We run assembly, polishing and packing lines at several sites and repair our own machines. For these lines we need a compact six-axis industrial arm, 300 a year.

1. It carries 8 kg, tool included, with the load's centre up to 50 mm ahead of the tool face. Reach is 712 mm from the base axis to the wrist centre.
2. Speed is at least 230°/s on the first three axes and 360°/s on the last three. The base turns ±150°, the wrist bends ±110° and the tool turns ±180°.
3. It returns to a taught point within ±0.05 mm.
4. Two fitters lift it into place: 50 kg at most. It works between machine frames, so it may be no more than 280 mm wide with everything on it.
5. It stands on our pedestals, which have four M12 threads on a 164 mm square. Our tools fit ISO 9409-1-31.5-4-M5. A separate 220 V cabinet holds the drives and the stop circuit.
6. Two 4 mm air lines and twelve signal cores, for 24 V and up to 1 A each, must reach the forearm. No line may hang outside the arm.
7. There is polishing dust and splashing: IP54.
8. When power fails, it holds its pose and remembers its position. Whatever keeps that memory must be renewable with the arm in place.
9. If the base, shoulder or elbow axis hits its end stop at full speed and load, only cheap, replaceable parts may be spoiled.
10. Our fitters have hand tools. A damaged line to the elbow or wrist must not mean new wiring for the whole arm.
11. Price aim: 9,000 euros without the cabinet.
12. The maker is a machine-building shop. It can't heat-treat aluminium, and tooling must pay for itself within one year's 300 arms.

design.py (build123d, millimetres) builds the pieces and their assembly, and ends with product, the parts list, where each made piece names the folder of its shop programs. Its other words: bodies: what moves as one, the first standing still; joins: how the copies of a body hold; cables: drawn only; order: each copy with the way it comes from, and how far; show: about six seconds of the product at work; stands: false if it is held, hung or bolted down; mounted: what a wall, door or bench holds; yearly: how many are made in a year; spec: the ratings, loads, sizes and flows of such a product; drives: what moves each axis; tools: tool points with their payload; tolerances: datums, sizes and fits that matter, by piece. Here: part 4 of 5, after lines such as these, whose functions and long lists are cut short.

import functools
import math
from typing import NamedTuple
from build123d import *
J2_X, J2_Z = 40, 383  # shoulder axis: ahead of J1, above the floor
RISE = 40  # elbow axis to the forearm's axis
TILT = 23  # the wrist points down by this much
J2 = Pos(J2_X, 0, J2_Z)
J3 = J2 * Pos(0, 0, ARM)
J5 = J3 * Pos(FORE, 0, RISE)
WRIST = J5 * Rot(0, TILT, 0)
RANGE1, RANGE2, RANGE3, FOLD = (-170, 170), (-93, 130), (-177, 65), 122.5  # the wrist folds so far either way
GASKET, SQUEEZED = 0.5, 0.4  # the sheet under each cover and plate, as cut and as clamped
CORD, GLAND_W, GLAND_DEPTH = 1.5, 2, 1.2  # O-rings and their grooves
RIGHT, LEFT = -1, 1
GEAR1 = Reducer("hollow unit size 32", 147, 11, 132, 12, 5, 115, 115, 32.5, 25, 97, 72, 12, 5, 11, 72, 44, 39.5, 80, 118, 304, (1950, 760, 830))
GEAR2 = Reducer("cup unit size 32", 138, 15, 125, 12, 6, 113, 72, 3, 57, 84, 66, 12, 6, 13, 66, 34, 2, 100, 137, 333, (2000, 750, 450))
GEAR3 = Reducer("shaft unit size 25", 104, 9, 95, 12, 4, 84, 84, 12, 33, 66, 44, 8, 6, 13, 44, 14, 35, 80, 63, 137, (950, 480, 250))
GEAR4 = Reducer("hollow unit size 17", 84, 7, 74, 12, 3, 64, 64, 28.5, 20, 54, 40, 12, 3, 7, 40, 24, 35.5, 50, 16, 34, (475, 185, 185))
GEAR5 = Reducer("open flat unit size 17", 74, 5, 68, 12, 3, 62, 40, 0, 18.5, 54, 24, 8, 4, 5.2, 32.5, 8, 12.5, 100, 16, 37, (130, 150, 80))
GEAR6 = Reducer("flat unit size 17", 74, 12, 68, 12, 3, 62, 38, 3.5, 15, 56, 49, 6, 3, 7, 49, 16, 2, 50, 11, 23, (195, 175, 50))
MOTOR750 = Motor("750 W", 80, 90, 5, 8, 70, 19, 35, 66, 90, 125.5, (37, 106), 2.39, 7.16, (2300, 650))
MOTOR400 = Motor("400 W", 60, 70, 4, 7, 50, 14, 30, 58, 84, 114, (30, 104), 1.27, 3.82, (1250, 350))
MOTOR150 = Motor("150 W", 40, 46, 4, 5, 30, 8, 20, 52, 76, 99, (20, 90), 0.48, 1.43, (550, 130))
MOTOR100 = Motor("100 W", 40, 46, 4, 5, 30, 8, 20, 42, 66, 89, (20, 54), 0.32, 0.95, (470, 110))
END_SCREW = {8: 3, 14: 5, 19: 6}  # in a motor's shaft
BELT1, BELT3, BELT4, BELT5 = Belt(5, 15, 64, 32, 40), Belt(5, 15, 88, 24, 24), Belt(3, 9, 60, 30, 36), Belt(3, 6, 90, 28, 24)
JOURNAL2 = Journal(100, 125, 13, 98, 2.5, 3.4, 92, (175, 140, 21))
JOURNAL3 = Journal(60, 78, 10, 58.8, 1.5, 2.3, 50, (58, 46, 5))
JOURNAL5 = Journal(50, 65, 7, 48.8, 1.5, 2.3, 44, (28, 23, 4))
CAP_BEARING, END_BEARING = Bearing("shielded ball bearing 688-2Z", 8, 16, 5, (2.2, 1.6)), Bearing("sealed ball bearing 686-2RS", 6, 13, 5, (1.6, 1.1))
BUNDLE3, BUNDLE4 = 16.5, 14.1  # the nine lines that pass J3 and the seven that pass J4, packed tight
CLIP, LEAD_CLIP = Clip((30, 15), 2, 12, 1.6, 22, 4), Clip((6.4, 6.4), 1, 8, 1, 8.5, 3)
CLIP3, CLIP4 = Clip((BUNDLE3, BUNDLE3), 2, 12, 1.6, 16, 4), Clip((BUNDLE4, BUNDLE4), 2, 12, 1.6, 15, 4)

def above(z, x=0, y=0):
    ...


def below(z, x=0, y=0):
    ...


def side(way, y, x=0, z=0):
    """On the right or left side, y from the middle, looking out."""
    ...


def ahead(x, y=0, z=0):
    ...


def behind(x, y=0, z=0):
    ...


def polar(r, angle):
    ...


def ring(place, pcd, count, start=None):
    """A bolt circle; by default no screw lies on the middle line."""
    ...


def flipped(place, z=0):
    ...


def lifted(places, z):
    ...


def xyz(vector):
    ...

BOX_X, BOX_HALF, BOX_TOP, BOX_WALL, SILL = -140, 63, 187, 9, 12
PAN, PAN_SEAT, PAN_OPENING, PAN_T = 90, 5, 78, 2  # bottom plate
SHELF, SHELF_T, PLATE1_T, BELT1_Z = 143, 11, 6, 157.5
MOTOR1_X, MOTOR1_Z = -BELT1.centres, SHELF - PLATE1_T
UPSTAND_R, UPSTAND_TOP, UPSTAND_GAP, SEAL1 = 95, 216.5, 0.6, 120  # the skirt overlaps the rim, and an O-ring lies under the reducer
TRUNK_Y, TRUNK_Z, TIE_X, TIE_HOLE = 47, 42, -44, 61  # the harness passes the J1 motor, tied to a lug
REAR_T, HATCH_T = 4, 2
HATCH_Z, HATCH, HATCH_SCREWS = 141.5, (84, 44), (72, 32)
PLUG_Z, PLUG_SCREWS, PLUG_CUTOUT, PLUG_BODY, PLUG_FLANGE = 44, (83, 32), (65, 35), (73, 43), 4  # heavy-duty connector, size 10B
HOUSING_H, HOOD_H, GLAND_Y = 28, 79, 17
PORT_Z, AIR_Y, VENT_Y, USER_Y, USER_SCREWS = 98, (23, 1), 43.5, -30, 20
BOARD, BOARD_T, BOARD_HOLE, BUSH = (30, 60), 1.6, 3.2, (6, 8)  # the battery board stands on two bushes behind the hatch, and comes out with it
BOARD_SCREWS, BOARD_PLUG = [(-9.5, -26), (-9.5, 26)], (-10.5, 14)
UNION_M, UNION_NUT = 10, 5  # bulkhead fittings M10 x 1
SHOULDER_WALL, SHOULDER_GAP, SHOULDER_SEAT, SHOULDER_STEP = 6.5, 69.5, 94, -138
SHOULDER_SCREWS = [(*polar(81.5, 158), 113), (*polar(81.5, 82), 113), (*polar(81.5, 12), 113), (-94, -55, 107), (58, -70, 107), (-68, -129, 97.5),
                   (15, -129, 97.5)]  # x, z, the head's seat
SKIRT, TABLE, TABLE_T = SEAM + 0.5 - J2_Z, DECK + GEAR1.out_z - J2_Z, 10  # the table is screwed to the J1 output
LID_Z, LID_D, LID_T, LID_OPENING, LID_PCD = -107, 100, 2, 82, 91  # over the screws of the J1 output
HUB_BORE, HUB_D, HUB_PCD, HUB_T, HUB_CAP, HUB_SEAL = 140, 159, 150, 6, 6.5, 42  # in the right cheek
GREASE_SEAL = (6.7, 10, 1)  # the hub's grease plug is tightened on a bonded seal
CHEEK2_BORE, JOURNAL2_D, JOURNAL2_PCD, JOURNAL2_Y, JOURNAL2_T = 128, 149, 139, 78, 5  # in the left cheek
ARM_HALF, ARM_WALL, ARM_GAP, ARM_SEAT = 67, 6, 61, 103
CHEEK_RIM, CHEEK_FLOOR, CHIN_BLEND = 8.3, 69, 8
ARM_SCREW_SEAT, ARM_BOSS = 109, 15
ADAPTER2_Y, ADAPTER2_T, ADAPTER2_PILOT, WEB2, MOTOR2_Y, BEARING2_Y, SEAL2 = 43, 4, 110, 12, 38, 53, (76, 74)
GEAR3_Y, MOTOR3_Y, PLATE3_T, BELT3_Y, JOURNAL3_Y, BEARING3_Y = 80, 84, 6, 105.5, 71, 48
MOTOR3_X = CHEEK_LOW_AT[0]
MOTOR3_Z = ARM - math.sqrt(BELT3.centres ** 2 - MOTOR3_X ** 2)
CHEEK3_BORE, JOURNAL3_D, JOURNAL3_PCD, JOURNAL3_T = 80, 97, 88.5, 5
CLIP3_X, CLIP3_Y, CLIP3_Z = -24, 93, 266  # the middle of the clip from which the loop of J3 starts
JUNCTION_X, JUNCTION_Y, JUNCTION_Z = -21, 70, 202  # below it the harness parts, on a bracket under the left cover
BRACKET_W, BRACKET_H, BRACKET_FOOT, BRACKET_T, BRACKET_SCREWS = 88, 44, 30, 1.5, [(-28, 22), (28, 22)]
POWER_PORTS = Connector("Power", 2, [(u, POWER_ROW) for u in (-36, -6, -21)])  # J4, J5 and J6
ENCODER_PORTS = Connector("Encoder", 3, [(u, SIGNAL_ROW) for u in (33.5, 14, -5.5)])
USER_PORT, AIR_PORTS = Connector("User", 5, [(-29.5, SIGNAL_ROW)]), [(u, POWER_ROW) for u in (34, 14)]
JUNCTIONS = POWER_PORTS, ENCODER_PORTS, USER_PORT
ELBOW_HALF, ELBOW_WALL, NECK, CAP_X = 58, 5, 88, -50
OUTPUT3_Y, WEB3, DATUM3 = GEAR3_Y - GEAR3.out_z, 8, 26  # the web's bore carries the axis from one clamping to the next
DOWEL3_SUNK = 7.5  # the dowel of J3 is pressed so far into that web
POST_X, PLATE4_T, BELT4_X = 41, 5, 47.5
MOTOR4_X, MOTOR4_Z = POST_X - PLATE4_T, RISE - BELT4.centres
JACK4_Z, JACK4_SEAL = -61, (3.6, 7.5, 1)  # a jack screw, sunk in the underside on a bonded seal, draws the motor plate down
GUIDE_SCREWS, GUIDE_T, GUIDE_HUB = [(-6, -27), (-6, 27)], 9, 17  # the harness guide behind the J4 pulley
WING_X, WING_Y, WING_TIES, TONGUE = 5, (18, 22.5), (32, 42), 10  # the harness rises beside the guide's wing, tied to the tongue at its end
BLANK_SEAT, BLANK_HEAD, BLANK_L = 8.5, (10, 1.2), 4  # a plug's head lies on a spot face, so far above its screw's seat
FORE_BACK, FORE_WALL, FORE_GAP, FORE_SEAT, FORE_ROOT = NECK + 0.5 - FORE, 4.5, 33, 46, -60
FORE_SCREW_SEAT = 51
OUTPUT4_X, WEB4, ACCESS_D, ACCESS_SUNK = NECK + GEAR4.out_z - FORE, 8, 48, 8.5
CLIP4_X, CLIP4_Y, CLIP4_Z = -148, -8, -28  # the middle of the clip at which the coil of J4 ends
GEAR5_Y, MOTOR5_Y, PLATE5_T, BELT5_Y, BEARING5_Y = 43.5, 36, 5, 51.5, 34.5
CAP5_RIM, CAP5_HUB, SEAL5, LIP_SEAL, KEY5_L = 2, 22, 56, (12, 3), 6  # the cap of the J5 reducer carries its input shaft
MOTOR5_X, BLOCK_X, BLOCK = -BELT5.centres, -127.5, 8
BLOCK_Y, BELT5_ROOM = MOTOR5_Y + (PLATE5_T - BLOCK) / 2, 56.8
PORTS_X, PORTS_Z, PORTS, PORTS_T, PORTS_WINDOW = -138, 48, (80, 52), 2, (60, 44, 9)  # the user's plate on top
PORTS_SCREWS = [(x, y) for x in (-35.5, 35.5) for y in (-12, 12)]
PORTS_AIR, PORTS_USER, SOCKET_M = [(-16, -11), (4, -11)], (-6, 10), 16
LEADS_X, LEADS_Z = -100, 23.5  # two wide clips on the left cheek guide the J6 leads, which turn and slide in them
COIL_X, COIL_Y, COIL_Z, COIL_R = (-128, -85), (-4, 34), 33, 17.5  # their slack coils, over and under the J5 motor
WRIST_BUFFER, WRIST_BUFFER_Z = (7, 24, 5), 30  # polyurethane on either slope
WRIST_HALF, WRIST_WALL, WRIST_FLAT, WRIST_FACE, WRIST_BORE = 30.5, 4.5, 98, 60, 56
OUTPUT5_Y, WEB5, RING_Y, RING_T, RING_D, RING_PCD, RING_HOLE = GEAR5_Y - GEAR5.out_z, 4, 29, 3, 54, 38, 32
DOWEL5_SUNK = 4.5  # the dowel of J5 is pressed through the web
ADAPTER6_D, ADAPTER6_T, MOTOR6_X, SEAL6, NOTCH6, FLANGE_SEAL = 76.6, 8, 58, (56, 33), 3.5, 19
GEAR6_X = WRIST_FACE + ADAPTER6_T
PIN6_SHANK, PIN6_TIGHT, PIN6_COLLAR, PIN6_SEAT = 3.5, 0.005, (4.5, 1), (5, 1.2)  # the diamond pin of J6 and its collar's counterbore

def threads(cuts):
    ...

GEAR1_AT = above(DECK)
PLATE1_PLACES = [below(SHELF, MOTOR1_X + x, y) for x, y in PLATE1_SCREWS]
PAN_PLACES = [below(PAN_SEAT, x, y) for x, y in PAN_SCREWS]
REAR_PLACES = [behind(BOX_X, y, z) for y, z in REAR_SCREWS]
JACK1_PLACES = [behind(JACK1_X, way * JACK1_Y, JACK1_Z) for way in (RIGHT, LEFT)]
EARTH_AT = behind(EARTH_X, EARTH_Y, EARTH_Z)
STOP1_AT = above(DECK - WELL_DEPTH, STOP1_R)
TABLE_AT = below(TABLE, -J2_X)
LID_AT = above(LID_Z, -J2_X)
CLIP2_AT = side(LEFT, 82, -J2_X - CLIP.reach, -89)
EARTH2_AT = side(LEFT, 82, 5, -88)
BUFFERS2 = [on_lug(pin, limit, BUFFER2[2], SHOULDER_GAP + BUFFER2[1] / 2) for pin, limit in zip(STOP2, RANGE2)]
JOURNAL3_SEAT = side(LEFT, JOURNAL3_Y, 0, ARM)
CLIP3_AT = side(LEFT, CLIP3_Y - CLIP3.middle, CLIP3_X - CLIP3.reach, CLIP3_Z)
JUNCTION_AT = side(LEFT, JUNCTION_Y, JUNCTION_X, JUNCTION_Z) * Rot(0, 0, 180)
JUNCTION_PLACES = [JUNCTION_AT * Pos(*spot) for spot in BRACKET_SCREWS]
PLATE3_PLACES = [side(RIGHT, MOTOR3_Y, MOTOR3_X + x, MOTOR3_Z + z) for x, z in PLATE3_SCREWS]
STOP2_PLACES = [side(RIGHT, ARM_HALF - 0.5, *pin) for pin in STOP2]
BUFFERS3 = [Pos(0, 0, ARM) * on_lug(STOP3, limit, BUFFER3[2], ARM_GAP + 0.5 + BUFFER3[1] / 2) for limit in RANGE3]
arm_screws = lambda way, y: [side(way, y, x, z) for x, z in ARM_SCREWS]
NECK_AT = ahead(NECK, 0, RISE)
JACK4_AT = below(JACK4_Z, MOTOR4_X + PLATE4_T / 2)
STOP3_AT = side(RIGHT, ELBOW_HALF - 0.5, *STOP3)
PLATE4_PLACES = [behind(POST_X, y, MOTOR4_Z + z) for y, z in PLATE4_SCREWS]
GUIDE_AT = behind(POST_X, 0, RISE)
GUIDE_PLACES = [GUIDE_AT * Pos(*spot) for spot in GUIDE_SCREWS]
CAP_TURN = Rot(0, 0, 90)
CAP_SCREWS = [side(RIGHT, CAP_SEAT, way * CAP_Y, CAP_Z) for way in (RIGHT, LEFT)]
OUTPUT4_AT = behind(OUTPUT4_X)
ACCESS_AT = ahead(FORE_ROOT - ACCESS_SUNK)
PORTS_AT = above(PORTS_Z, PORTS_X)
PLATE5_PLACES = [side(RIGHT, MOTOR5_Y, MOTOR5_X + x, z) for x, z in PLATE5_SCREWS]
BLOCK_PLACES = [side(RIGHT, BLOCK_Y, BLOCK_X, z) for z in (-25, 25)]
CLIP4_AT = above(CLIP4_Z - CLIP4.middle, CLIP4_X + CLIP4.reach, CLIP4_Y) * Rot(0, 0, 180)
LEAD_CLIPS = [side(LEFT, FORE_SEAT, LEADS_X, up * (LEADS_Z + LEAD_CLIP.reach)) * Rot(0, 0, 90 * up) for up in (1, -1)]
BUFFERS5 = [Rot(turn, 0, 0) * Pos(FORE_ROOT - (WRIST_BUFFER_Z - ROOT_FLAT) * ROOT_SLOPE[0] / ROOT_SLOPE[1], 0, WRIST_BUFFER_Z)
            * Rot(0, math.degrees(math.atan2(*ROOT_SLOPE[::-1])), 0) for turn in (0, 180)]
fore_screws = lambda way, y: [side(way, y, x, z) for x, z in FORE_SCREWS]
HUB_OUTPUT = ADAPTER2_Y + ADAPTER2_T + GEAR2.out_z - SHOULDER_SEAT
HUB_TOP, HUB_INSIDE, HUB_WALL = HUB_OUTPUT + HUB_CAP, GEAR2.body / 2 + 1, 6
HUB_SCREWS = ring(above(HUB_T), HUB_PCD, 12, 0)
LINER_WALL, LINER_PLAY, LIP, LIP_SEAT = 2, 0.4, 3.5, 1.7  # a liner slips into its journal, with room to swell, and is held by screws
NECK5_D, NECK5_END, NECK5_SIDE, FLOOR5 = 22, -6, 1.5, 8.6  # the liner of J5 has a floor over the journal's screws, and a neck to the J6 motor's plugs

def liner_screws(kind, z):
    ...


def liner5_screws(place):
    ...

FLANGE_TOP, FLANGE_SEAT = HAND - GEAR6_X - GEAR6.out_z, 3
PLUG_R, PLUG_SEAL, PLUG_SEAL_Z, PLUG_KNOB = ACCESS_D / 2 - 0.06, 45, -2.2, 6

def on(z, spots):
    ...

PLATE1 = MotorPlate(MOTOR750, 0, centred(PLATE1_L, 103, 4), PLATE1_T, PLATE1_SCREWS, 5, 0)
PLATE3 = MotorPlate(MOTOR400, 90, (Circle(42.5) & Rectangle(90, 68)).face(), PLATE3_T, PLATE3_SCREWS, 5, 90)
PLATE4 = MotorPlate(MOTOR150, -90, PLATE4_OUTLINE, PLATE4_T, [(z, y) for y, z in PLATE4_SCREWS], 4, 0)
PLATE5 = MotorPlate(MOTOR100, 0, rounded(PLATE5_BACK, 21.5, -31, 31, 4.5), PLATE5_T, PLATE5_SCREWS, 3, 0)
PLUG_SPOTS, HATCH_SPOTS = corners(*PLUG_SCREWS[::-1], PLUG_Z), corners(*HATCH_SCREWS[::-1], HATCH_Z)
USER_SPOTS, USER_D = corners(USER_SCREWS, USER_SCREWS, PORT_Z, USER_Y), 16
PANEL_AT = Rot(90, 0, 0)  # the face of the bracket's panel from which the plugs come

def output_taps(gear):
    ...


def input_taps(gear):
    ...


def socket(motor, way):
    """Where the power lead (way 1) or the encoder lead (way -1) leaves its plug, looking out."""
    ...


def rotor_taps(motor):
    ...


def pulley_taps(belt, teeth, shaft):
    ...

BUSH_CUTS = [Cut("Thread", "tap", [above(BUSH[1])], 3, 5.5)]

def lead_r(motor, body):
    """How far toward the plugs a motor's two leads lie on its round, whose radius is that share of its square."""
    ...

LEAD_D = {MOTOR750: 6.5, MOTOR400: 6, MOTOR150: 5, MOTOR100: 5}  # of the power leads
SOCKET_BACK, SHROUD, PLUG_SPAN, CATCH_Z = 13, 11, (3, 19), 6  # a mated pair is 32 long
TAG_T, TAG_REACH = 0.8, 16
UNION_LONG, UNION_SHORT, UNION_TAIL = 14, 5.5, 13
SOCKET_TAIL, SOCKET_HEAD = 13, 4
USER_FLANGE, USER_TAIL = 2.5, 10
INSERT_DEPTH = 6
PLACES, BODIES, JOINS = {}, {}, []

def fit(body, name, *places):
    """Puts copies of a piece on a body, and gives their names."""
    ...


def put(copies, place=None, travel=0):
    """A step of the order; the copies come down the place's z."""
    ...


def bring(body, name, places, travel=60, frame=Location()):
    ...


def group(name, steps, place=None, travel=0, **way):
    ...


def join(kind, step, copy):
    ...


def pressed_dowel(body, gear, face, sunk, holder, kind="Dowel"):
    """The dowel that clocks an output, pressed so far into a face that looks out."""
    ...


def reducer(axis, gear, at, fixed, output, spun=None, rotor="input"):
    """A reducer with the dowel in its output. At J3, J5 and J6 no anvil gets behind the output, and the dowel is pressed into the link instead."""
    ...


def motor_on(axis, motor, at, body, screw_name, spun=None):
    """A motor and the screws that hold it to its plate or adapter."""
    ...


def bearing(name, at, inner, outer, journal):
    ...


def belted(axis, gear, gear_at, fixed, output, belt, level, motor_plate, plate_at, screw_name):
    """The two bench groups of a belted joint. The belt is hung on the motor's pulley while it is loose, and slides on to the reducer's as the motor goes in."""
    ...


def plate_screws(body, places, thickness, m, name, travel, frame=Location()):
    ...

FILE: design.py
def flange_screws(gear, at, head_z):
    return ring(at * Pos(0, 0, head_z) if head_z else flipped(at), gear.pcd, gear.screws)


def output_screws(gear, at, web):
    return ring(at * Pos(0, 0, gear.out_z + web), gear.out_pcd, gear.out_screws)


def support(axis, kind, at, bearing_at, inner, outer):
    """A journal with its bearing and snap ring; bearing_at looks toward the journal's free end."""
    spindle = fit(inner, f"{axis} journal", at)
    rings = bearing(axis, bearing_at, inner, outer, spindle[0])
    return [put(spindle), put(rings, bearing_at, 40), join("snap", bring(inner, f"{axis} snap ring", [above(kind.width)], 30, bearing_at), spindle[0])]


def lined(axis, at, body, screws):
    return [bring(body, f"{axis} liner", [at], 70), bring(body, "Button screw M3x8", screws, 60, at)]


def buffers(body, name, places, holder, frame, way=None):
    """Glued on, one by one."""
    return [join("glue", put(fit(body, name, frame * p), way or frame * p, 30), holder) for p in places]


def stop_pins(body, name, places, holder, frame):
    return join("press", bring(body, name, places, 90, frame), holder)


def tie(body, name, at, holder):
    return join("tie", {"put": fit(body, name, at), "in_place": "tied"}, holder)


def o_ring(body, name, face):
    return bring(body, name, [above(CORD / 2 - GLAND_DEPTH)], 30, face)


def sealed(body, gasket_name, name, seat, screw_name, screws, thickness, travel=60):
    """A gasket, the plate on it and its screws; seat and screws lie on the face under the gasket."""
    return [bring(body, gasket_name, [seat], travel), bring(body, name, lifted([seat], SQUEEZED), travel),
            bring(body, screw_name, lifted(screws, SQUEEZED + thickness), travel)]


def j1():
    gearing, drive = belted("J1", GEAR1, GEAR1_AT, "base", "shoulder", BELT1, BELT1_Z - MOTOR1_Z, PLATE1, above(MOTOR1_Z, MOTOR1_X), "Cap screw M5x14")
    shoulder = [put(fit("shoulder", "Shoulder", J2)), *buffers("shoulder", "Buffer", BUFFERS2, "Shoulder-1", J2, side(LEFT, 0)),
                join("press", put(fit("shoulder", "J1 guard tube", J2 * flipped(TABLE_AT)), below(0), 40), "Shoulder-1")]
    return [put(fit("base", "Base", Location())),
            o_ring("base", "J1 O-ring", GEAR1_AT),
            *group("J1 reducer", gearing, GEAR1_AT, 120),
            bring("base", "Cap screw M5x20", flange_screws(GEAR1, GEAR1_AT, GEAR1.flange)),
            join("glue", bring("base", "J1 stop", [STOP1_AT], 80), "Base-1"),  # with retaining compound, which lets go when warmed
            *group("J1 motor", drive, below(0), 220),
            *plate_screws("base", PLATE1_PLACES, PLATE1_T, 5, "Cap screw M5x16", 180),
            bring("base", "Jack screw M4", JACK1_PLACES),
            *group("shoulder", shoulder, GEAR1_AT, 110),
            bring("shoulder", "Cap screw M5x20", output_screws(GEAR1, GEAR1_AT, TABLE_T), 280),
            *sealed("shoulder", "Lid gasket", "Lid", J2 * LID_AT, "Button screw M3x8", ring(J2 * LID_AT, LID_PCD, 4), LID_T, 220)]


ADAPTER2_AT, GEAR2_AT, HUB_AT = (J2 * side(RIGHT, y) for y in (ADAPTER2_Y, ADAPTER2_Y + ADAPTER2_T, SHOULDER_SEAT))
MOTOR2_AT, TIE2_Y = J2 * side(RIGHT, MOTOR2_Y) * Rot(0, 0, 180), 81.5
SHAFT2_END = MOTOR2_Y + MOTOR750.shaft_l - ADAPTER2_Y - ADAPTER2_T


def coaxial(axis, gear, gear_at, adapter_at, motor, motor_at, fixed, output, screw_name, end_screw, shaft_end):
    """Motor, adapter, O-rings and reducer in line."""
    steps = [put(fit(fixed, f"{axis} adapter", adapter_at)), o_ring(fixed, f"{axis} motor O-ring", flipped(motor_at)),
             *motor_on(axis, motor, motor_at, fixed, screw_name), o_ring(fixed, f"{axis} O-ring", gear_at)]
    unit, *dowel = reducer(axis, gear, gear_at, fixed, output, motor_at, "motor")
    return [*steps, put(unit["put"], gear_at, 70), *dowel, bring(f"{axis} motor", end_screw, [above(shaft_end + END_SCREW[motor.shaft] - 2)], 50, gear_at)]


def j2():
    journal_at = J2 * side(LEFT, JOURNAL2_Y)
    arm = [put(fit("arm", "Upper arm", J2)), stop_pins("arm", "Stop pin", STOP2_PLACES, "Upper arm-1", J2),
           *buffers("arm", "Small buffer", BUFFERS3, "Upper arm-1", J2, side(LEFT, 0))]
    hub = [put(fit("shoulder", "J2 hub", HUB_AT)), o_ring("shoulder", "Hub O-ring", HUB_AT * below(HUB_OUTPUT))]
    borne = support("J2", JOURNAL2, journal_at, flipped(J2 * side(LEFT, BEARING2_Y + JOURNAL2.width)), "shoulder", "arm")
    return [*group("upper arm", arm, J2, 220),
            *group("J2 drive", coaxial("J2", GEAR2, GEAR2_AT, ADAPTER2_AT, MOTOR750, MOTOR2_AT, "arm", "shoulder", "Cap screw M5x16", "Cap screw M6x16",
                                       SHAFT2_END), GEAR2_AT, 220),
            bring("arm", "Cap screw M6x30", flange_screws(GEAR2, GEAR2_AT, GEAR2.flange), 90),
            *group("J2 hub", hub, HUB_AT, 60),
            bring("shoulder", "Cap screw M6x16", output_screws(GEAR2, GEAR2_AT, HUB_CAP)),
            bring("shoulder", "Cap screw M5x16", HUB_SCREWS, 60, HUB_AT),
            bring("shoulder", "Grease plug seal", [above(HUB_TOP)], 40, HUB_AT),
            bring("shoulder", "Grease plug", [above(HUB_TOP + GREASE_SEAL[2])], 40, HUB_AT),
            tie("arm", "J2 cable tie", J2 * side(LEFT, TIE2_Y) * Rot(0, 0, 180), "750 W motor-2"),  # the J2 leads are plugged in while the cheek is still open
            *group("J2 support", [*borne, *lined("J2", journal_at, "shoulder", liner_screws(JOURNAL2, JOURNAL2_T + LIP_SEAT))], journal_at, 90),
            bring("shoulder", "Button screw M4x12", ring(above(JOURNAL2_T), JOURNAL2_PCD, 6), 60, journal_at)]


GEAR3_AT, GEAR4_AT = flipped(J3 * side(RIGHT, GEAR3_Y)), J3 * NECK_AT

def j3_and_j4():
    plate3_at, plate4_at, journal_at = J2 * side(RIGHT, MOTOR3_Y, MOTOR3_X, MOTOR3_Z), J3 * ahead(MOTOR4_X, 0, MOTOR4_Z), J2 * JOURNAL3_SEAT
    gearing3, drive3 = belted("J3", GEAR3, GEAR3_AT, "arm", "elbow", BELT3, BELT3_Y - MOTOR3_Y, PLATE3, plate3_at, "Cap screw M4x12")
    gearing4, drive4 = belted("J4", GEAR4, GEAR4_AT, "elbow", "forearm", BELT4, BELT4_X - MOTOR4_X, PLATE4, plate4_at, "Cap screw M4x10")
    elbow = [put(fit("elbow", "Elbow housing", J3)), pressed_dowel("elbow", GEAR3, J3 * side(RIGHT, OUTPUT3_Y), DOWEL3_SUNK, "Elbow housing-1"),
             *group("J4 reducer", gearing4, GEAR4_AT, 90),
             bring("elbow", "Cap screw M3x12", flange_screws(GEAR4, GEAR4_AT, GEAR4.flange)),
             stop_pins("elbow", "Short stop pin", [STOP3_AT], "Elbow housing-1", J3)]
    borne = support("J3", JOURNAL3, journal_at, flipped(J3 * side(LEFT, BEARING3_Y + JOURNAL3.width)), "arm", "elbow")
    forearm = [put(fit("forearm", "Forearm", J5)), *buffers("forearm", "Wrist buffer", BUFFERS5, "Forearm-1", J5),
               join("press", put(fit("forearm", "J4 collar", J5 * flipped(OUTPUT4_AT)), OUTPUT4_AT, 60), "Forearm-1"),
               join("press", put(fit("forearm", "J4 guard tube", J5 * flipped(OUTPUT4_AT)), OUTPUT4_AT, 60), "J4 collar-1")]
    plug = [put(fit("forearm", "Access plug", J5 * ACCESS_AT)),
            bring("forearm", "Plug O-ring", lifted([ACCESS_AT], PLUG_SEAL_Z), 20, J5) | {"from": [-1, 0, 0]}]
    JOINS.append(["Plug O-ring-1", "Forearm-1", "press"])
    return [*group("elbow", elbow, J3, 170),
            *group("J3 reducer", gearing3, flipped(GEAR3_AT), 100),
            bring("arm", "Cap screw M4x16", flange_screws(GEAR3, GEAR3_AT, 0), 70),
            bring("elbow", "Cap screw M6x16", output_screws(GEAR3, GEAR3_AT, WEB3), 190),
            *group("J3 motor", drive3, plate3_at, 180),
            *plate_screws("arm", PLATE3_PLACES, PLATE3_T, 5, "Cap screw M5x16", 60, J2),
            *group("J4 motor", drive4, path=[[-40, 0, 0], [0, 0, -8], [-200, 0, 0]]),
            *plate_screws("elbow", PLATE4_PLACES, PLATE4_T, 4, "Cap screw M4x12", 200, J3),
            bring("elbow", "Bonded seal", [JACK4_AT], 30, J3),
            {"put": fit("elbow", "Long jack screw", J3 * JACK4_AT * Pos(0, 0, JACK4_SEAL[2])), "path": [[0, 0, -52], [100, 0, 0]]},
            {"put": fit("elbow", "J4 guide", J3 * GUIDE_AT), "path": [[-20, 0, 0], [0, 0, -2.5], [-120, 0, 0]]},
            bring("elbow", "Cap screw M4x16", lifted(GUIDE_PLACES, GUIDE_T), 200, J3),
            *group("J3 support", [*borne, *lined("J3", journal_at, "arm", liner_screws(JOURNAL3, JOURNAL3_T + LIP_SEAT))], journal_at, 100),
            bring("arm", "Cap screw M4x12", ring(above(JOURNAL3_T), JOURNAL3_PCD, 6, 0), 70, journal_at),
            *group("forearm", forearm, GEAR4_AT, 110),
            bring("forearm", "Cap screw M3x12", output_screws(GEAR4, GEAR4_AT, WEB4), 300),
            *group("access plug", plug, ACCESS_AT, 130)]


GEAR5_AT = flipped(J5 * side(RIGHT, GEAR5_Y))
ADAPTER6_AT, GEAR6_AT, FLANGE_AT = (WRIST * ahead(x) for x in (WRIST_FACE, GEAR6_X, GEAR6_X + GEAR6.out_z))
SHAFT6_END = MOTOR6_X + MOTOR100.shaft_l - GEAR6_X


def j5_and_j6():
    plate_at, block_at = J5 * side(RIGHT, MOTOR5_Y, MOTOR5_X), J5 * side(RIGHT, BLOCK_Y, BLOCK_X)
    journal_at, output_at = WRIST * side(LEFT, RING_Y), flipped(WRIST * side(RIGHT, GEAR5_Y))
    gearing, drive = belted("J5", GEAR5, GEAR5_AT, "forearm", "wrist", BELT5, BELT5_Y - MOTOR5_Y, PLATE5, plate_at, "Cap screw M4x10")
    PLACES["J5 reducer output"][0] = output_at  # turned with the wrist
    wrist = [put(fit("wrist", "Wrist body", WRIST)), pressed_dowel("wrist", GEAR5, WRIST * side(RIGHT, OUTPUT5_Y), DOWEL5_SUNK, "Wrist body-1")]
    flange = [put(fit("flange", "Tool flange", FLANGE_AT)),
              pressed_dowel("flange", GEAR6, flipped(FLANGE_AT), PIN6_SHANK + PIN6_SEAT[1], "Tool flange-1", "Diamond pin")]
    drive += [put(fit("forearm", "Tension block", block_at), plate_at, 30), bring("forearm", "Jack screw M3", [behind(-BLOCK / 2, 0, BLOCK / 2)], 30, block_at)]
    return [*group("wrist body", wrist, ahead(0), 120),
            *group("J5 reducer", gearing, plate_at, 60),
            bring("forearm", "Button screw M3x12", lifted(flange_screws(GEAR5, GEAR5_AT, 0), CAP5_RIM)),
            bring("wrist", "Cap screw M4x8", output_screws(GEAR5, output_at, WEB5), 170),
            *group("J5 support", support("J5", JOURNAL5, journal_at, J5 * side(LEFT, BEARING5_Y), "wrist", "forearm"), journal_at, 60),
            bring("wrist", "Cap screw M3x8", ring(above(RING_T), RING_PCD, 4), 60, journal_at),
            *group("J5 motor", drive, plate_at, 140),
            *plate_screws("forearm", PLATE5_PLACES, PLATE5_T, 3, "Cap screw M3x12", 60, J5),
            bring("forearm", "Cap screw M3x12", lifted(BLOCK_PLACES, BLOCK), 60, J5),
            *group("J6 drive", coaxial("J6", GEAR6, GEAR6_AT, ADAPTER6_AT, MOTOR100, WRIST * ahead(MOTOR6_X) * Rot(0, 0, -90), "wrist", "flange",
                                       "Cap screw M4x10", "Button screw M3x8", SHAFT6_END), GEAR6_AT, 130),
            bring("wrist", "Cap screw M3x25", flange_screws(GEAR6, GEAR6_AT, GEAR6.flange - NOTCH6)),
            *lined("J5", journal_at, "wrist", liner5_screws(above(FLOOR5))),
            tie("wrist", "Wrist cable tie", journal_at * Pos(0, 0, NECK5_END + 4) * Rot(0, 0, 180), "J5 liner-1"),
            *group("tool flange", [*flange, o_ring("flange", "Flange O-ring", flipped(FLANGE_AT))], FLANGE_AT, 60),
            bring("flange", "Cap screw M3x8", output_screws(GEAR6, GEAR6_AT, FLANGE_SEAT))]


def side_covers(body, name, frame, seat, screws):
    steps = []
    for way, hand in ((RIGHT, "Right"), (LEFT, "Left")):
        out = side(way, 0)
        steps += [put(fit(body, f"{name} gasket", frame * side(RIGHT, seat if way == RIGHT else -seat - GASKET)), out, 60),
                  put(fit(body, f"{hand} {name.lower()} cover", frame), out, 60)]
        steps.append(put([copy for screw_name, place in screws(way) for copy in fit(body, screw_name, frame * place)], out, 60))
    return steps


def unions(body, name, collar, height, spots, face):
    places = [face * p for p in on(0, spots)]
    bodies, collars = fit(body, name, *places), fit(body, collar, *lifted(places, height))
    JOINS.extend([*pair, "press"] for pair in zip(collars, bodies))  # a union is sold with its collar clipped in
    return [put(list(pair), face, 50) for pair in zip(bodies, collars)]


REAR_AT, SERVICE_AT = behind(BOX_X - SQUEEZED), J5 * PORTS_AT * above(SQUEEZED)
HOUSING_AT = REAR_AT * above(REAR_T, PLUG_Z)
ENTRIES = [HOUSING_AT * above(HOUSING_H + HOOD_H, 0, way * GLAND_Y) for way in (RIGHT, LEFT)]
HATCH_AT = REAR_AT * above(REAR_T + SQUEEZED, HATCH_Z)
BOARD_AT = flipped(HATCH_AT, -BUSH[1])
CAP_AT = J3 * CAP_TURN.inverse()
TAGS = {"base": EARTH_AT * Rot(0, 0, 180), "shoulder": J2 * EARTH2_AT * Rot(0, 0, 125)}
TIE4_X = MOTOR4_X - MOTOR150.brake + 3
TIES = [("base", "Base cable tie", ahead(TIE_X, TRUNK_Y, TRUNK_Z) * Rot(0, 0, -90), "Base-1"),
        ("elbow", "J4 cable tie", J3 * ahead(TIE4_X, 0, MOTOR4_Z) * Rot(0, 0, PLATE4.turn), "150 W motor-1"),
        *(("elbow", "Tongue cable tie", J3 * above(z, WING_X, WING_Y[1] + BUNDLE4 / 2) * Rot(0, 0, 180), "J4 guide-1") for z in WING_TIES)]
CLIPS = [("shoulder", "P-clip", CLIP, [J2 * CLIP2_AT], "Cap screw M4x8"), ("arm", "J3 P-clip", CLIP3, [J2 * CLIP3_AT], "Cap screw M4x8"),
         ("forearm", "J4 P-clip", CLIP4, [J5 * CLIP4_AT], "Cap screw M4x8"),
         ("forearm", "Small P-clip", LEAD_CLIP, [J5 * p for p in LEAD_CLIPS], "Button screw M3x8")]


def elbow_cap():
    rear = J3 * behind(0)
    return [put(fit("elbow", "Cap gasket", CAP_AT * side(RIGHT, -CAP_X)), rear, 60), put(fit("elbow", "Elbow cap", CAP_AT), rear, 60),
            bring("elbow", "Cap screw M4x16", CAP_SCREWS, 60, CAP_AT),
            join("press", bring("elbow", "Screw plug", lifted(CAP_SCREWS, BLANK_SEAT), 60, CAP_AT), "Elbow cap-1")]


def hatch():
    inside = flipped(HATCH_AT)
    return [put(fit("base", "Battery hatch", HATCH_AT)), join("weld", bring("base", "Weld bush", on(0, BOARD_SCREWS), 30, inside), "Battery hatch-1"),
            bring("base", "Battery board", [BOARD_AT]), bring("base", "Cap screw M3x6", on(BOARD_T, BOARD_SCREWS), 40, BOARD_AT)]


JUNCTION_FACE = J2 * JUNCTION_AT * PANEL_AT


def junction():
    """The bracket is filled on the bench, and the plugs of the lower harness follow in the arm."""
    bench = [put(fit("arm", "Junction bracket", J2 * JUNCTION_AT)), *unions("arm", "Short air union", "Metal collar", UNION_SHORT, AIR_PORTS, JUNCTION_FACE),
             bring("arm", "Thin nut M10", [below(-BRACKET_T, *spot) for spot in AIR_PORTS], 40, JUNCTION_FACE)]
    plugs = []
    for kind in JUNCTIONS[::-1]:  # the row at the back first
        bench.append(join("snap", bring("arm", f"{kind.name} junction socket", on(0, kind.spots), 30, JUNCTION_FACE), "Junction bracket-1"))
        plugs.append({"put": fit("arm", f"{kind.name} junction plug", *(JUNCTION_FACE * p for p in on(0, kind.spots))), "path": [[0, 0, -14], [0, 60, 0]]})
        JOINS.extend([*pair, "snap"] for pair in zip(plugs[-1]["put"], bench[-1]["put"]))
    return [*group("junction", bench, JUNCTION_AT, 60), bring("arm", "Cap screw M4x8", lifted(JUNCTION_PLACES, BRACKET_T), 60, J2), *plugs]


def closing():
    air, flange_spots = [(PORT_Z, y) for y in AIR_Y], lambda z, spots: on(REAR_T + z, spots)
    service = [put(fit("forearm", "Service plate", SERVICE_AT)),
               *unions("forearm", "Short air union", "Metal collar", UNION_SHORT, PORTS_AIR, SERVICE_AT * above(PORTS_T)),
               put([fit("forearm", name, SERVICE_AT * above(PORTS_T, *PORTS_USER))[0] for name in ("Wrist socket", "Dust cap")], SERVICE_AT, 40),
               bring("forearm", "Thin nut M10", [below(0, *spot) for spot in PORTS_AIR], 40, SERVICE_AT),
               bring("forearm", "Socket nut", [below(0, *PORTS_USER)], 40, SERVICE_AT)]
    rear = [put(fit("base", "Rear plate", REAR_AT)), *unions("base", "Air union", "Blue collar", UNION_LONG, air, REAR_AT * above(REAR_T)),
            bring("base", "Vent", flange_spots(0, [(PORT_Z, VENT_Y)]), 40, REAR_AT),
            bring("base", "Thin nut M10", [below(0, *spot) for spot in air + [(PORT_Z, VENT_Y)]], 40, REAR_AT),
            bring("base", "User socket", flange_spots(0, [(PORT_Z, USER_Y)]), 40, REAR_AT),
            bring("base", "Cap screw M3x6", flange_spots(USER_FLANGE, USER_SPOTS), 40, REAR_AT),
            bring("base", "Connector housing", [HOUSING_AT]), bring("base", "Cap screw M4x8", flange_spots(PLUG_FLANGE, PLUG_SPOTS), 60, REAR_AT)]
    shoulder_lengths = {113: 25, 107: 20, 97.5: 10}
    return [*junction(),
            *(step for body, name, kind, places, screw_name in CLIPS
              for step in (bring(body, name, places), bring(body, screw_name, lifted(places, kind.leg)))),
            *(step for body, at in TAGS.items() for step in (bring(body, "Earth tag", [at]), bring(body, "Button screw M4x6", lifted([at], TAG_T)))),
            *(tie(*one) for one in TIES[1:]),
            *elbow_cap(),
            bring("forearm", "Service gasket", [J5 * PORTS_AT]),
            *group("service plate", service, SERVICE_AT, 60),
            bring("forearm", "Button screw M3x8", on(PORTS_T, PORTS_SCREWS), 60, SERVICE_AT),
            *side_covers("forearm", "Forearm", J5, FORE_SEAT, lambda way: [("Cap screw M3x10", p) for p in fore_screws(way, FORE_SCREW_SEAT)]),
            *side_covers("arm", "Elbow", J2, ARM_SEAT, lambda way: [("Cap screw M4x16", p) for p in arm_screws(way, ARM_SCREW_SEAT)]),
            *side_covers("shoulder", "Shoulder", J2, SHOULDER_SEAT,
                         lambda way: [(f"Cap screw M4x{shoulder_lengths[seat]}", side(way, seat, x, z)) for x, z, seat in SHOULDER_SCREWS]),
            bring("base", "Rear gasket", [behind(BOX_X)]),
            *group("rear plate", rear, REAR_AT, 60),
            bring("base", "Cap screw M4x10", lifted(REAR_PLACES, SQUEEZED + REAR_T)),
            bring("base", "Hatch gasket", lifted([HATCH_AT], -SQUEEZED)),
            *group("hatch", hatch(), HATCH_AT, 60),
            bring("base", "Cap screw M3x6", flange_spots(SQUEEZED + HATCH_T, HATCH_SPOTS), 60, REAR_AT),
            tie(*TIES[0]),  # from below, once the harness has followed the rear plate in
            *sealed("base", "Bottom gasket", "Bottom plate", below(PAN_SEAT), "Button screw M4x8", PAN_PLACES, PAN_T, 40),
            put(fit("base", "Connector hood", HOUSING_AT) + fit("base", "Cable gland", *ENTRIES) + fit("base", "Cable end", *ENTRIES), HOUSING_AT, 60),
            *(put(fit("base", "Connector lever", HOUSING_AT * Rot(0, 0, turn)), side(way, 0), 90) for way, turn in ((LEFT, 0), (RIGHT, 180)))]


MOTORS, BELTS = {}, []
ORDER = j1() + j2() + j3_and_j4() + j5_and_j6() + closing()


# ================================================================ harness
class Corner(NamedTuple):
    """Of a cable's way; across turns the flat side of the bundle."""
    body: str
    point: Vector
    across: tuple = None
    radius: float = 0


def at(body, frame, x, y, z, across=None):
    return Corner(body, (frame * Pos(x, y, z)).position, across)


WORLD = Location()
REAR_X = BOX_X - SQUEEZED - REAR_T
INSERT_X, CLIP2_Y, BEAM_X, WINDOW_Z, RISER_Y = REAR_X + INSERT_DEPTH, CLIP2_AT.position.Y + CLIP.middle, -18, 161, WING_Y[1] + BUNDLE4 / 2
# From the rear plate to the window below the junction.
TRUNK = [at("base", WORLD, INSERT_X, 22, 43, (0, 0, 1)), at("base", WORLD, -122, 22, 43), at("base", WORLD, -92, TRUNK_Y, TRUNK_Z),
         at("base", WORLD, -24, TRUNK_Y, TRUNK_Z), at("base", WORLD, 0, 0, TRUNK_Z), at("base", WORLD, 0, 0, 122, (-1, 0, 0)), at("base", WORLD, 0, 0, 138),
         at("shoulder", J2, -J2_X, 0, -132), at("shoulder", J2, -J2_X, CLIP2_Y, -114),
         at("shoulder", J2, -J2_X, CLIP2_Y, -62), at("shoulder", J2, 0, 103, -44),  # the loop of J2
         at("arm", J2, 0, 104, 30.8, (-1, 0, 0)), at("arm", J2, 0, 39, 36.6, (-1, 0, 0)), at("arm", J2, -10, 14, 80),
         at("arm", J2, BEAM_X, 42, 128), at("arm", J2, BEAM_X, 42, WINDOW_Z, (-1, 0, 0)), at("arm", J2, BEAM_X, CHEEK_FLOOR, WINDOW_Z)]
LOOP2, RING2, BEAM = 10, 11, 13  # where in the trunk they begin
# From the clip above the junction, in a loop over the J3 journal and through it to the guide's wing.
LOOP3 = [at("arm", J2, CLIP3_X, CLIP3_Y, CLIP3_Z - 14, (1, 0, 0)), at("arm", J2, CLIP3_X, CLIP3_Y, CLIP3_Z + 18),
         *(at("arm", J3, *p) for p in ((-38, 97, -15), (-21, 97, 30), (32, 107, 54))), *(at("elbow", J3, *p) for p in ((31, 106, -11), (0, 82, 0)))]
# From the wing, in a loop over the top of the elbow housing, through the guard tube, and in one slack coil round the forearm to its clip.
LOOP4 = [*(at("elbow", J3, *p) for p in ((WING_X, RISER_Y, 0), (WING_X, RISER_Y, 69), (-8, -40, 70), (-43, -36, 50), (-36, 0, RISE))),
         *(at("forearm", J5, *p) for p in ((-195, 0, 0), (-173, -26, -28), (-166, 31, -42), (-187, 30, 31), (-184, -23, 35), (-160, -37, 0),
                                           (CLIP4_X, -35, CLIP4_Z), (CLIP4_X, 18, CLIP4_Z)))]
LOOP_R = 21  # of the middle of the bundle in those loops


def lane(u, v, trunk=TRUNK, radius=0):
    """A trunk's corners for the cable that lies u along the bundle's flat side and v across it."""
    out, shift = [], None
    for k, (body, point, across, _) in enumerate(trunk):
        a, b = ((trunk[j + 1].point - trunk[j].point).normalized() for j in (max(k - 1, 0), min(k, len(trunk) - 2)))
        if across:
            flat = (Vector(across) - a * a.dot(Vector(across))).normalized()
            shift = flat * u + a.cross(flat) * v
        mitre = shift - a * (shift.dot(b) / (1 + a.dot(b)))
        out.append(Corner(body, point + mitre, radius=radius - shift.dot(a.cross(b).cross(a).normalized()) if radius and a != b else 0))
        shift = mitre - b * mitre.dot(b)
    return out


def way_of(bundled, flat):
    """A cable's corners: in its place in the bundle, and in the two layers that pass the J2 motor."""
    return lane(*bundled)[:RING2] + lane(*flat)[RING2:BEAM] + lane(*bundled)[BEAM:]


def looped(d, third, fourth=None):
    """A cable's corners in the loop of J3 and on through that of J4. It lies in the rim of either bundle at an angle, or else in its middle."""
    loops = [lane(*(polar((bundle - d) / 2, angle) if angle else (0, 0)), LOOP3 + LOOP4, LOOP_R) for bundle, angle in ((BUNDLE3, third), (BUNDLE4, fourth))]
    return loops[0][:len(LOOP3)] + loops[1][len(LOOP3):]


def cable(d, finish, corners):
    """Rounds each corner to a radius of 3.2 diameters, or to its own if that is larger."""
    points = [c.point for c in corners]
    ways = [(q - p).normalized() for p, q in zip(points, points[1:])]
    through = [[corners[0].body, xyz(points[0]), xyz(ways[0])]]
    for (body, point, _, radius), a, b in zip(corners[1:], ways, ways[1:]):
        angle = math.radians(a.get_angle(b))
        lead = max(3.2 * d, radius) * math.tan(angle / 2)
        through += [[body, xyz(point - a * lead), xyz(a)],
                    [body, xyz(point + b * lead), xyz(b)]] if angle > 0.2 else [[body, xyz(point), xyz((a + b).normalized())]]
    return {"d": d, "finish": finish, "through": through + [[corners[-1].body, xyz(points[-1]), xyz(ways[-1])]]}


def from_insert(*points):
    """The first corners of a lead in the base, which leaves the connector's insert square."""
    return [at("base", WORLD, *p) for p in ((INSERT_X, *points[0][1:]), *points)]


def into(axis, way, lead):
    """The last two corners of a lead to a motor's plug."""
    motor, motor_at, body, _ = MOTORS[axis]
    return [at(body, motor_at * socket(motor, way), 0, 0, z) for z in (lead, 0)]


def along(axis, way, body, start):
    """The last two corners of a lead that is tied to its motor's round; it starts so far along the motor from its plug."""
    motor, motor_at, carrier, _ = MOTORS[axis]
    return [at(carrier, motor_at * socket(motor, way), x, 0, lead_r(motor, body) - motor.plugs[0]) for x in (start, math.copysign(0.12 * motor.square, start))]


def to_wrist(up):
    """In one slack coil over or under the J5 motor, through the left window and a guide, then in a bow to the wrist's axis."""
    (rear, front), (right, left), y, z = COIL_X, COIL_Y, FORE_SEAT + LEAD_CLIP.middle, up * LEADS_Z
    coil = [(CLIP4_X + 10, left, up * COIL_Z), (front, left, up * COIL_Z), (front, right, up * (COIL_Z - 3)), (rear, right, up * (LEADS_Z + 1.5)), (rear, y, z)]
    return [at("forearm", J5, *p)._replace(radius=COIL_R) for p in (*coil, (-70, y, z), (-32, 51, up * 31))]


def parted(d, finish, lower, port, upper):
    """The two cables of a line that runs through its port in the junction."""
    front = UNION_SHORT + 4 if finish == AIR else PLUG_SPAN[1]
    below_it = [at("arm", JUNCTION_FACE, *port, z) for z in (J2_Z + JUNCTION_Z - lower[-1].point.Z, front)]
    above_it = [at("arm", JUNCTION_FACE, *port, z) for z in (-SOCKET_BACK, -SOCKET_BACK - 10)]
    return [cable(d, finish, lower[:-1] + below_it), cable(d, finish, above_it + upper)]


def user_line(d, finish, y, tail, z, way, port, angles, spot, end):
    """From a fitting in the rear plate, past the J1 motor and below the screws of its plate, to one in the service plate."""
    x, hand, rise = REAR_X + tail, math.copysign(1, y), way[5].point
    start = [(x, y, PORT_Z), (x + (13.5 if abs(y) < 20 else 10.5), y, PORT_Z), (-114 if y > 0 else -106, hand * 47, z), (16, hand * 47, z), (rise.X, rise.Y, z)]
    return parted(d, finish, [at("base", WORLD, *p) for p in start] + way[5:], port,
                  looped(d, *angles) + [at("forearm", J5, PORTS_X + spot[0], spot[1], z) for z in (22, PORTS_Z + SQUEEZED + PORTS_T - end)])


# Supply: the cabinet is left out; all rails come in at the size 10B connector, on 39 of its 42 contacts of 10 A.
#   Motor rail, 3 x 220 V from the cabinet's six servo drivers, which guard against overload and limit the peak to what each reducer bears:
#     J1 4.2 A (7.6 peak) and J2 4.2 A (8.4) on 0.75 mm2, J3 2.6 A (5) on 0.5 mm2, J4 1.3 A (2.2), J5 0.9 A (1.8) and J6 0.9 A (1.9) on 0.34 mm2,
#     each in its orange power lead.
#   Brake rail, 24 V 2.2 A from the cabinet's supply through each driver's brake output, with one return: a pair in each power lead.
#   Encoder rail, 5 V 0.9 A on two contacts: a pair in each grey encoder lead, beside the screened data pair to the driver's encoder input.
#   Back-up rail, 3.6 V 0.15 mA from the fused cell on the battery board: by the red lead to the connector's insert, and on as a pair in each encoder lead.
#   Protective earth, 2.5 mm2: from the connector to a screw in the base and one in the shoulder; the other links by a core in their motors' power leads.
#   The stop buttons on cabinet and pendant cut the motor rail and the brake rail on two channels, and the springs close all six brakes.
#   For the user: 12 cores, 30 V 1.5 A, and two air tubes, from the rear plate to the service plate.
# All are torsion cables with thin ETFE on their cores. A wrist motor's four cores of 1.2 mm and brake pair of 0.2 mm2 lay up to 3.6 mm, an encoder's three
# screened pairs to 3.4 and the user's twelve cores of 0.14 mm2 to 3.4, inside jackets of 0.55 to 0.8. They fill 35% of the J1 tube and 54% of the J4 tube.
# The harness is clipped or tied on both sides of J1 to J5, with a slack loop at J2 to J5, and meets only plastic in the journals.
# J4 turns 590 mm of it between the guide's wing and the forearm's clip, 313 degrees a metre at either end of its range.
# J5 turns the J6 leads over their whole length from that clip to the wrist's tie; the two small clips between them only guide.
# The lines to the elbow and the wrist part under the left elbow cover, each at a connector of its own: 6 poles for a motor and its brake, 9 for an
# encoder's three pairs and their three screens, 15 for the user's cores and screen, and a union for each air tube. The screens are earthed at the base.
POWER, ENCODER, AIR, ENCODER_D = "orange rubber", "grey rubber", "blue plastic", 4.5
# Each line's place across the bundle, and in the two layers at J2.
J3_POWER, J3_ENCODER = way_of((11.1, 0), (13.8, 2.2)), way_of((7.95, -4.6), (10.6, -2.3))
J4_POWER, J4_ENCODER = way_of((-7.95, 4.6), (-13.25, 2.3)), way_of((7.95, 4.6), (7.95, 2.3))
J5_POWER, J5_ENCODER = way_of((0, 0), (-5.3, -2.3)), way_of((2.65, 4.6), (2.65, 2.3))
J6_POWER, J6_ENCODER = way_of((-5.3, 0), (-7.95, 2.3)), way_of((-2.65, 4.6), (-2.65, 2.3))
USER, AIR_WAYS = way_of((-2.65, -4.6), (-10.6, -2.3)), (way_of((5.3, 0), (5.3, -2.3)), way_of((2.65, -4.6), (0, -2.3)))

CABLES = [
    # The J1 motor's leads lie in one coil each, which lets the motor slide and the rear plate come away.
    cable(LEAD_D[MOTOR750], POWER, from_insert((-118, 0, 56), (-96, -48, 68), (-134, -38, 16)) + into("J1", 1, 20)),
    cable(ENCODER_D, ENCODER, from_insert((-114, -14, 42), (-88, -36, 56), (-104, -50, 18)) + into("J1", -1, 30)),
    cable(LEAD_D[MOTOR750], POWER, lane(-11.4, 0)[:LOOP2] + [at("shoulder", J2, *p) for p in ((30, 100, -66), (68, 98, -46))] + along("J2", 1, 0.34, -38)),
    cable(ENCODER_D, ENCODER, lane(-7.95, -4.6)[:LOOP2] + [at("shoulder", J2, -8, 112, -62), at("shoulder", J2, 52, 108, -50), at("arm", J2, 62, 102, 0)]
          + along("J2", -1, 0.34, -34)),
    cable(LEAD_D[MOTOR400], POWER, J3_POWER[:BEAM + 1] + into("J3", -1, 30)), cable(ENCODER_D, ENCODER, J3_ENCODER[:BEAM + 1] + into("J3", 1, 30)),
    *parted(LEAD_D[MOTOR150], POWER, J4_POWER, POWER_PORTS.spots[0],
            looped(LEAD_D[MOTOR150], 24)[:len(LOOP3)] + [at("elbow", J3, -6, 68, 5), at("elbow", J3, -10, 43, -6)] + along("J4", 1, 0.38, 29)),
    *parted(ENCODER_D, ENCODER, J4_ENCODER, ENCODER_PORTS.spots[0],
            looped(ENCODER_D, 197)[:len(LOOP3)] + [at("elbow", J3, 3, 60, -14), at("elbow", J3, -7, 39, -2)] + along("J4", -1, 0.38, 29)),
    *parted(LEAD_D[MOTOR100], POWER, J5_POWER, POWER_PORTS.spots[1], looped(LEAD_D[MOTOR100], 76, 119) + into("J5", 1, 12)),
    *parted(ENCODER_D, ENCODER, J5_ENCODER, ENCODER_PORTS.spots[1], looped(ENCODER_D, 241, 227) + into("J5", -1, 12)),
    *parted(LEAD_D[MOTOR100], POWER, J6_POWER, POWER_PORTS.spots[2], looped(LEAD_D[MOTOR100], None, 52) + to_wrist(-1) + into("J6", 1, 31)),
    *parted(ENCODER_D, ENCODER, J6_ENCODER, ENCODER_PORTS.spots[2], looped(ENCODER_D, 285, 283) + to_wrist(1) + into("J6", -1, 31)),
    *user_line(5, "black rubber", USER_Y, USER_TAIL, 92, USER, USER_PORT.spots[0], (333, 345), PORTS_USER, SOCKET_TAIL),
    *(one for y, z, *line in zip(AIR_Y, (94, 87), AIR_WAYS, AIR_PORTS, ((156, 175), (119, None)), PORTS_AIR)
      for one in user_line(4, AIR, y, UNION_TAIL, z, *line, UNION_TAIL)),
    # The board's lead has a loop that lets the hatch come away.
    cable(3, "red rubber", [at("base", BOARD_AT, x, BOARD_PLUG[1], BOARD_T + 2.5) for x in (BOARD_PLUG[0], -60)]
          + [at("base", WORLD, *p) for p in ((-126, 34, 84), (-126, 34, 63), (-120, -22, 68), (-120, -22, 46), (INSERT_X, -22, 46))]),
    # The earth lead has more slack than the harness, so that the rear plate never hangs on it.
    cable(3, "green-yellow rubber", from_insert((-118, -4, 42), (-110, 0, 16)) + [at("base", TAGS["base"], x, 0, 2.2) for x in (58, TAG_REACH)]),
    cable(3, "green-yellow rubber", lane(-11.9, 4.75)[:8] + [at("shoulder", TAGS["shoulder"], x, 0, 2.2) for x in (32, TAG_REACH)]),
]


# ================================================================ the pieces
BLUE = "#1a6ad0 paint"
A356, AL6061, S235, STAINLESS, ACETAL = "aluminium A356", "aluminium 6061-T6", "mild steel S235", "stainless steel 304", "acetal (POM)"
AL3003, S355 = "aluminium 3003-H14", "structural steel S355"
MADE = [(["Base", "Shoulder", "Upper arm", "Elbow housing", "Elbow cap", "Forearm", "Wrist body"], A356, BLUE),
        ([f"{hand} {part} cover" for part in ("shoulder", "elbow", "forearm") for hand in ("Right", "Left")], A356, BLUE),
        ([f"{part} gasket" for part in ("Shoulder", "Elbow", "Cap", "Forearm", "Rear", "Hatch", "Bottom", "Lid", "Service")], "rubber NBR", "#1a5ab8 rubber"),
        (["J4 guide"], "PA12", "white plastic"), (["J6 adapter"], AL6061, BLUE), (["Lid"], "aluminium 5052-H32", BLUE),
        (["J2 adapter", "J2 hub", "J1 pulley", "J4 pulley", "J5 input cap", "Tension block"], AL6061, "aluminium"),
        (["J2 journal", "J3 journal", "J5 journal", "Tool flange"], "steel C45", "blackened steel"),
        (["Stop pin", "Short stop pin"], "alloy steel 42CrMo4", "zinc steel"), (["J1 stop"], S355, "zinc steel"), (["Buffer", "Small buffer"], AL3003, BLUE),
        (["J5 input shaft"], "alloy steel 42CrMo4", "ground steel"),
        (["J1 motor plate", "J3 motor plate", "J4 motor plate", "J5 motor plate", "Bottom plate"], S235, "zinc steel"),
        (["Rear plate", "Battery hatch", "Service plate", "Junction bracket", "J4 guard tube"], STAINLESS, "stainless steel"),
        (["J1 guard tube", "J4 collar", "J2 liner", "J3 liner", "J5 liner"], ACETAL, "white plastic"),
        (["Access plug"], ACETAL, "#1a6ad0 plastic"), (["Battery board"], "FR4", "green")]
GEARS = {"J1": GEAR1, "J2": GEAR2, "J3": GEAR3, "J4": GEAR4, "J5": GEAR5, "J6": GEAR6}
STANDARDS = {"Cap screw": "ISO4762", "Button screw": "ISO7380", "Set screw": "ISO4026", "Washer": "ISO7089", "Dowel": "ISO2338"}
CONNECTOR = "power inlet, heavy-duty connector size 10B, 42 poles and earth, 250 V 10 A, with hood, levers, glands and cable set"
SOCKET = "M12 panel socket, 12 pins, 30 V 1.5 A, for a hole of 16, with tethered dust cap"
UNION = "push-in bulkhead union M10 x 1 for 4 mm tube, 10 bar"


def unit(name, material, finish, grams, cuts=(), **more):
    return {"bought": name, "material": material, "finish": finish, "grams": grams, **({"threads": threads(cuts)} if cuts else {}), **more}


def stud(d, pitch, length, top=0, male=True):
    return [{"male": male, "d": d, "pitch": pitch, "from": [0, 0, top], "to": [0, 0, top - length]}]


def pieces():
    out = {name: {"folder": name.lower().replace(" ", "_"), "material": material, "finish": finish} for names, material, finish in MADE for name in names}
    for name in PLACES:
        kind, _, size = name.rpartition(" ")
        if kind in STANDARDS:
            out[name] = {"bought": f"{STANDARDS[kind]} {size}", "finish": "blackened steel" if size[:2] in ("M5", "M6") or size == "M3x25" else "zinc steel"}
    for axis, gear in GEARS.items():
        name = f"strain wave reducer, {gear.name}, {gear.ratio}:1, {gear.rated} N m, with crossed roller bearing and lip seals"
        for part, grams, cuts in zip(("housing", "output", "input"), gear.grams, ((), output_taps(gear), input_taps(gear))):
            out[f"{axis} reducer {part}"] = unit(name, "alloy steel", BLUE if (gear, part) == (GEAR6, "housing") else "steel", grams, cuts)
    for motor in (MOTOR750, MOTOR400, MOTOR150, MOTOR100):
        name = (f"AC servo motor 220 V {motor.name}, {motor.square} square, short frame {motor.length} long, {motor.rated} N m, 6000 rpm, "
                f"shaft {motor.shaft} x {motor.shaft_l} with oil seal, 24 V brake, absolute encoder")
        out[f"{motor.name} motor"] = unit(name, "aluminium", "black paint", motor.grams[0])
        out[f"{motor.name} rotor"] = unit(name, "steel", "steel", motor.grams[1], rotor_taps(motor))
    for axis, belt, motor, grams in (("J1", BELT1, MOTOR750, 80), ("J3", BELT3, MOTOR400, 44), ("J4", BELT4, MOTOR150, 17), ("J5", BELT5, MOTOR100, 11)):
        out[f"{axis} belt"] = unit(f"timing belt round-tooth {belt.pitch} mm, {belt.width} wide, endless, {belt.teeth} teeth", "rubber", "black rubber",
                                   round(belt.pitch ** 2 * belt.teeth * belt.width / 1450), flexible=True)
        out[f"Pulley {belt.pitch}M {belt.driver}"] = unit(f"flanged timing pulley {belt.pitch}M, {belt.driver} teeth, bore {motor.shaft}, keyway", "aluminium",
                                                          "aluminium", grams, pulley_taps(belt, belt.driver, motor.shaft))
    for belt, gear, grams in ((BELT3, GEAR3, 42), (BELT5, GEAR5, 7)):
        out[f"Plain pulley {belt.pitch}M {belt.driven}"] = unit(f"timing pulley {belt.pitch}M without flanges, {belt.driven} teeth, bore {gear.shaft}, keyway",
                                                                "aluminium", "aluminium", grams, pulley_taps(belt, belt.driven, gear.shaft))
    for axis, kind in (("J2", JOURNAL2), ("J3", JOURNAL3), ("J5", JOURNAL5)):
        for ring_name, grams in zip(("outer", "inner"), kind.grams):
            out[f"{axis} bearing {ring_name} ring"] = unit(f"sealed thin section ball bearing {kind.d} x {kind.od} x {kind.width}", "bearing steel",
                                                           "ground steel", grams)
        out[f"{axis} snap ring"] = unit(f"snap ring for shafts SW {kind.d}, {kind.clip} x {kind.band}", "spring steel", "blackened steel", kind.grams[2],
                                        flexible=True)
    for name, kind in (("J5 cap", CAP_BEARING), ("J5 end", END_BEARING)):
        for ring_name, grams in zip(("outer", "inner"), kind.grams):
            out[f"{name} bearing {ring_name} ring"] = unit(f"{kind.name}, {kind.d} x {kind.od} x {kind.width}", "bearing steel", "ground steel", grams)
    return out | {
        **{f"{name} O-ring": {"bought": f"ORING {bore}x{CORD}"}
           for name, bore in zip(("J1", "J2", "J2 motor", "Hub", "J5", "J6", "J6 motor", "Flange", "Plug"),
                                 (SEAL1, *SEAL2, HUB_SEAL, SEAL5, *SEAL6, FLANGE_SEAL, PLUG_SEAL))},
        **{name: unit(f"cable tie 3.6 x {300 if name == 'J2 cable tie' else 140}, nylon, 180 N", "PA6", "white plastic", 0.7, flexible=True)
           for name in PLACES if name.endswith("cable tie")},
        "Jack screw M3": {"bought": "ISO4017 M3x16"}, "Jack screw M4": {"bought": "ISO4017 M4x25"}, "Thin nut M10": {"bought": "ISO4035 M10x1"},
        "Long jack screw": {"bought": "ISO4762 M3x40", "finish": "zinc steel"}, "Grease plug": {"bought": "ISO4762 M6x8"},
        "Grease plug seal": unit("bonded seal washer M6, {} x {} x {}".format(*GREASE_SEAL), "zinc steel", "zinc steel", 0.3),
        "Bonded seal": unit("bonded seal washer M3, {} x {} x {}".format(*JACK4_SEAL), "zinc steel", "zinc steel", 0.2),
        "Wrist buffer": unit("polyurethane bumper pad {} x {} x {}, 90 Shore A".format(*WRIST_BUFFER), "polyurethane rubber", "black rubber", 1),
        "Parallel key": unit(f"parallel key DIN6885 A 3 x 3 x {KEY5_L}", "steel C45", "steel", 0.4),
        "Diamond pin 3x8": unit("diamond locating pin 3 x 8 with collar, shank m6, head 2.98, hardened and ground", "alloy steel", "ground steel", 0.4),
        "Lip seal": unit("rotary shaft seal {} x {} x {}, type G, nbr".format(GEAR5.shaft, *LIP_SEAL), "rubber NBR", "black rubber", 0.3),
        "Screw plug": unit("ribbed push-in plug for a hole of 8, head {} x {} with lifting lip".format(*BLANK_HEAD), "TPE", "#1a6ad0 rubber", 0.2),
        "Weld bush": unit("weld stud with inside thread ISO 13918 IT, M3, {} x {}".format(*BUSH), STAINLESS, "stainless steel", 1.4, BUSH_CUTS),
        "P-clip": unit("P-clip 25 mm, band 12 wide, rubber-lined steel, pressed oval", "zinc steel", "zinc steel", 10),
        **{name: unit(f"P-clip {math.floor(kind.eye[0])} mm, band 12 wide, rubber-lined steel", "zinc steel", "zinc steel", 7)
           for name, kind in (("J3 P-clip", CLIP3), ("J4 P-clip", CLIP4))},
        "Small P-clip": unit(f"P-clip {LEAD_CLIP.eye[0]} mm, band 8 wide, nylon", "PA6", "black plastic", 0.4),
        **{f"{kind.name} junction {half}": unit(f"{words} of 4.2 mm pitch, {3 * kind.columns} poles, with crimp contacts of 600 V 9 A", "PA6 V0",
                                                "white plastic", round(grams * kind.columns, 1))
           for kind in JUNCTIONS for half, words, grams in (("socket", "snap-in panel connector", 1.5), ("plug", "latching cable connector", 1.1))},
        "Earth tag": unit("ring terminal M4 for 2.5 mm2", "copper", "tin", 1),
        "Air union": unit(UNION, "brass", "nickel-plated", 16, threads=stud(UNION_M, 1, UNION_TAIL)),
        "Short air union": unit("short " + UNION, "brass", "nickel-plated", 12, threads=stud(UNION_M, 1, UNION_TAIL)),
        "Blue collar": unit(UNION, "acetal", "#1a6ad0 plastic", 0.4), "Metal collar": unit("short " + UNION, "brass", "nickel-plated", 2),
        "Vent": unit("pressure balance vent M10 x 1", "brass", "nickel-plated", 9, threads=stud(UNION_M, 1, 9)),
        "User socket": unit("circular socket with square flange and cap, 12 pins, 30 V 1.5 A", "zinc", "nickel-plated", 30),
        "Wrist socket": unit(SOCKET, "brass", "nickel-plated", 16, threads=stud(SOCKET_M, 1.5, SOCKET_TAIL) + stud(12, 1, 8, SOCKET_HEAD, male=False)),
        "Dust cap": unit(SOCKET, "PA6", "black plastic", 1.5, threads=stud(12, 1, 5, SOCKET_HEAD)),
        "Socket nut": unit("lock nut M16 x 1.5, 20 across flats", "brass", "nickel-plated", 5, threads=stud(SOCKET_M, 1.5, UNION_NUT, UNION_NUT, male=False)),
        "Connector housing": unit(CONNECTOR, "aluminium", "#8e9092 paint", 170), "Connector hood": unit(CONNECTOR, "aluminium", "#8e9092 paint", 240),
        "Connector lever": unit(CONNECTOR, "zinc steel", "#b9bbbd paint", 25), "Cable gland": unit(CONNECTOR, "brass", "nickel-plated", 60),
        "Cable end": unit(CONNECTOR, "rubber", "black rubber", 25)}


# Each axis: the link that carries it, the link that it moves, its place and way, its range from this pose, rated and peak torque, speed.
# A torque is the lesser of what the reducer bears and what the motor gives through it at 70% efficiency.
AXES = {"J1": ("base", "shoulder", GEAR1_AT, (0, 0, 1), list(RANGE1), 118, 304, 255),
        "J2": ("shoulder", "arm", J2, (0, 1, 0), list(RANGE2), 137, 333, 290),
        "J3": ("arm", "elbow", J3, (0, 1, 0), list(RANGE3), 63, 137, 330),
        "J4": ("elbow", "forearm", GEAR4_AT, (1, 0, 0), [-185, 185], 16, 34, 490),
        "J5": ("forearm", "wrist", J5, (0, 1, 0), [-FOLD - TILT, FOLD - TILT], 16, 37, 410),
        "J6": ("wrist", "flange", GEAR6_AT, xyz(Plane(GEAR6_AT).z_dir), [-360, 360], 11, 23, 680)}
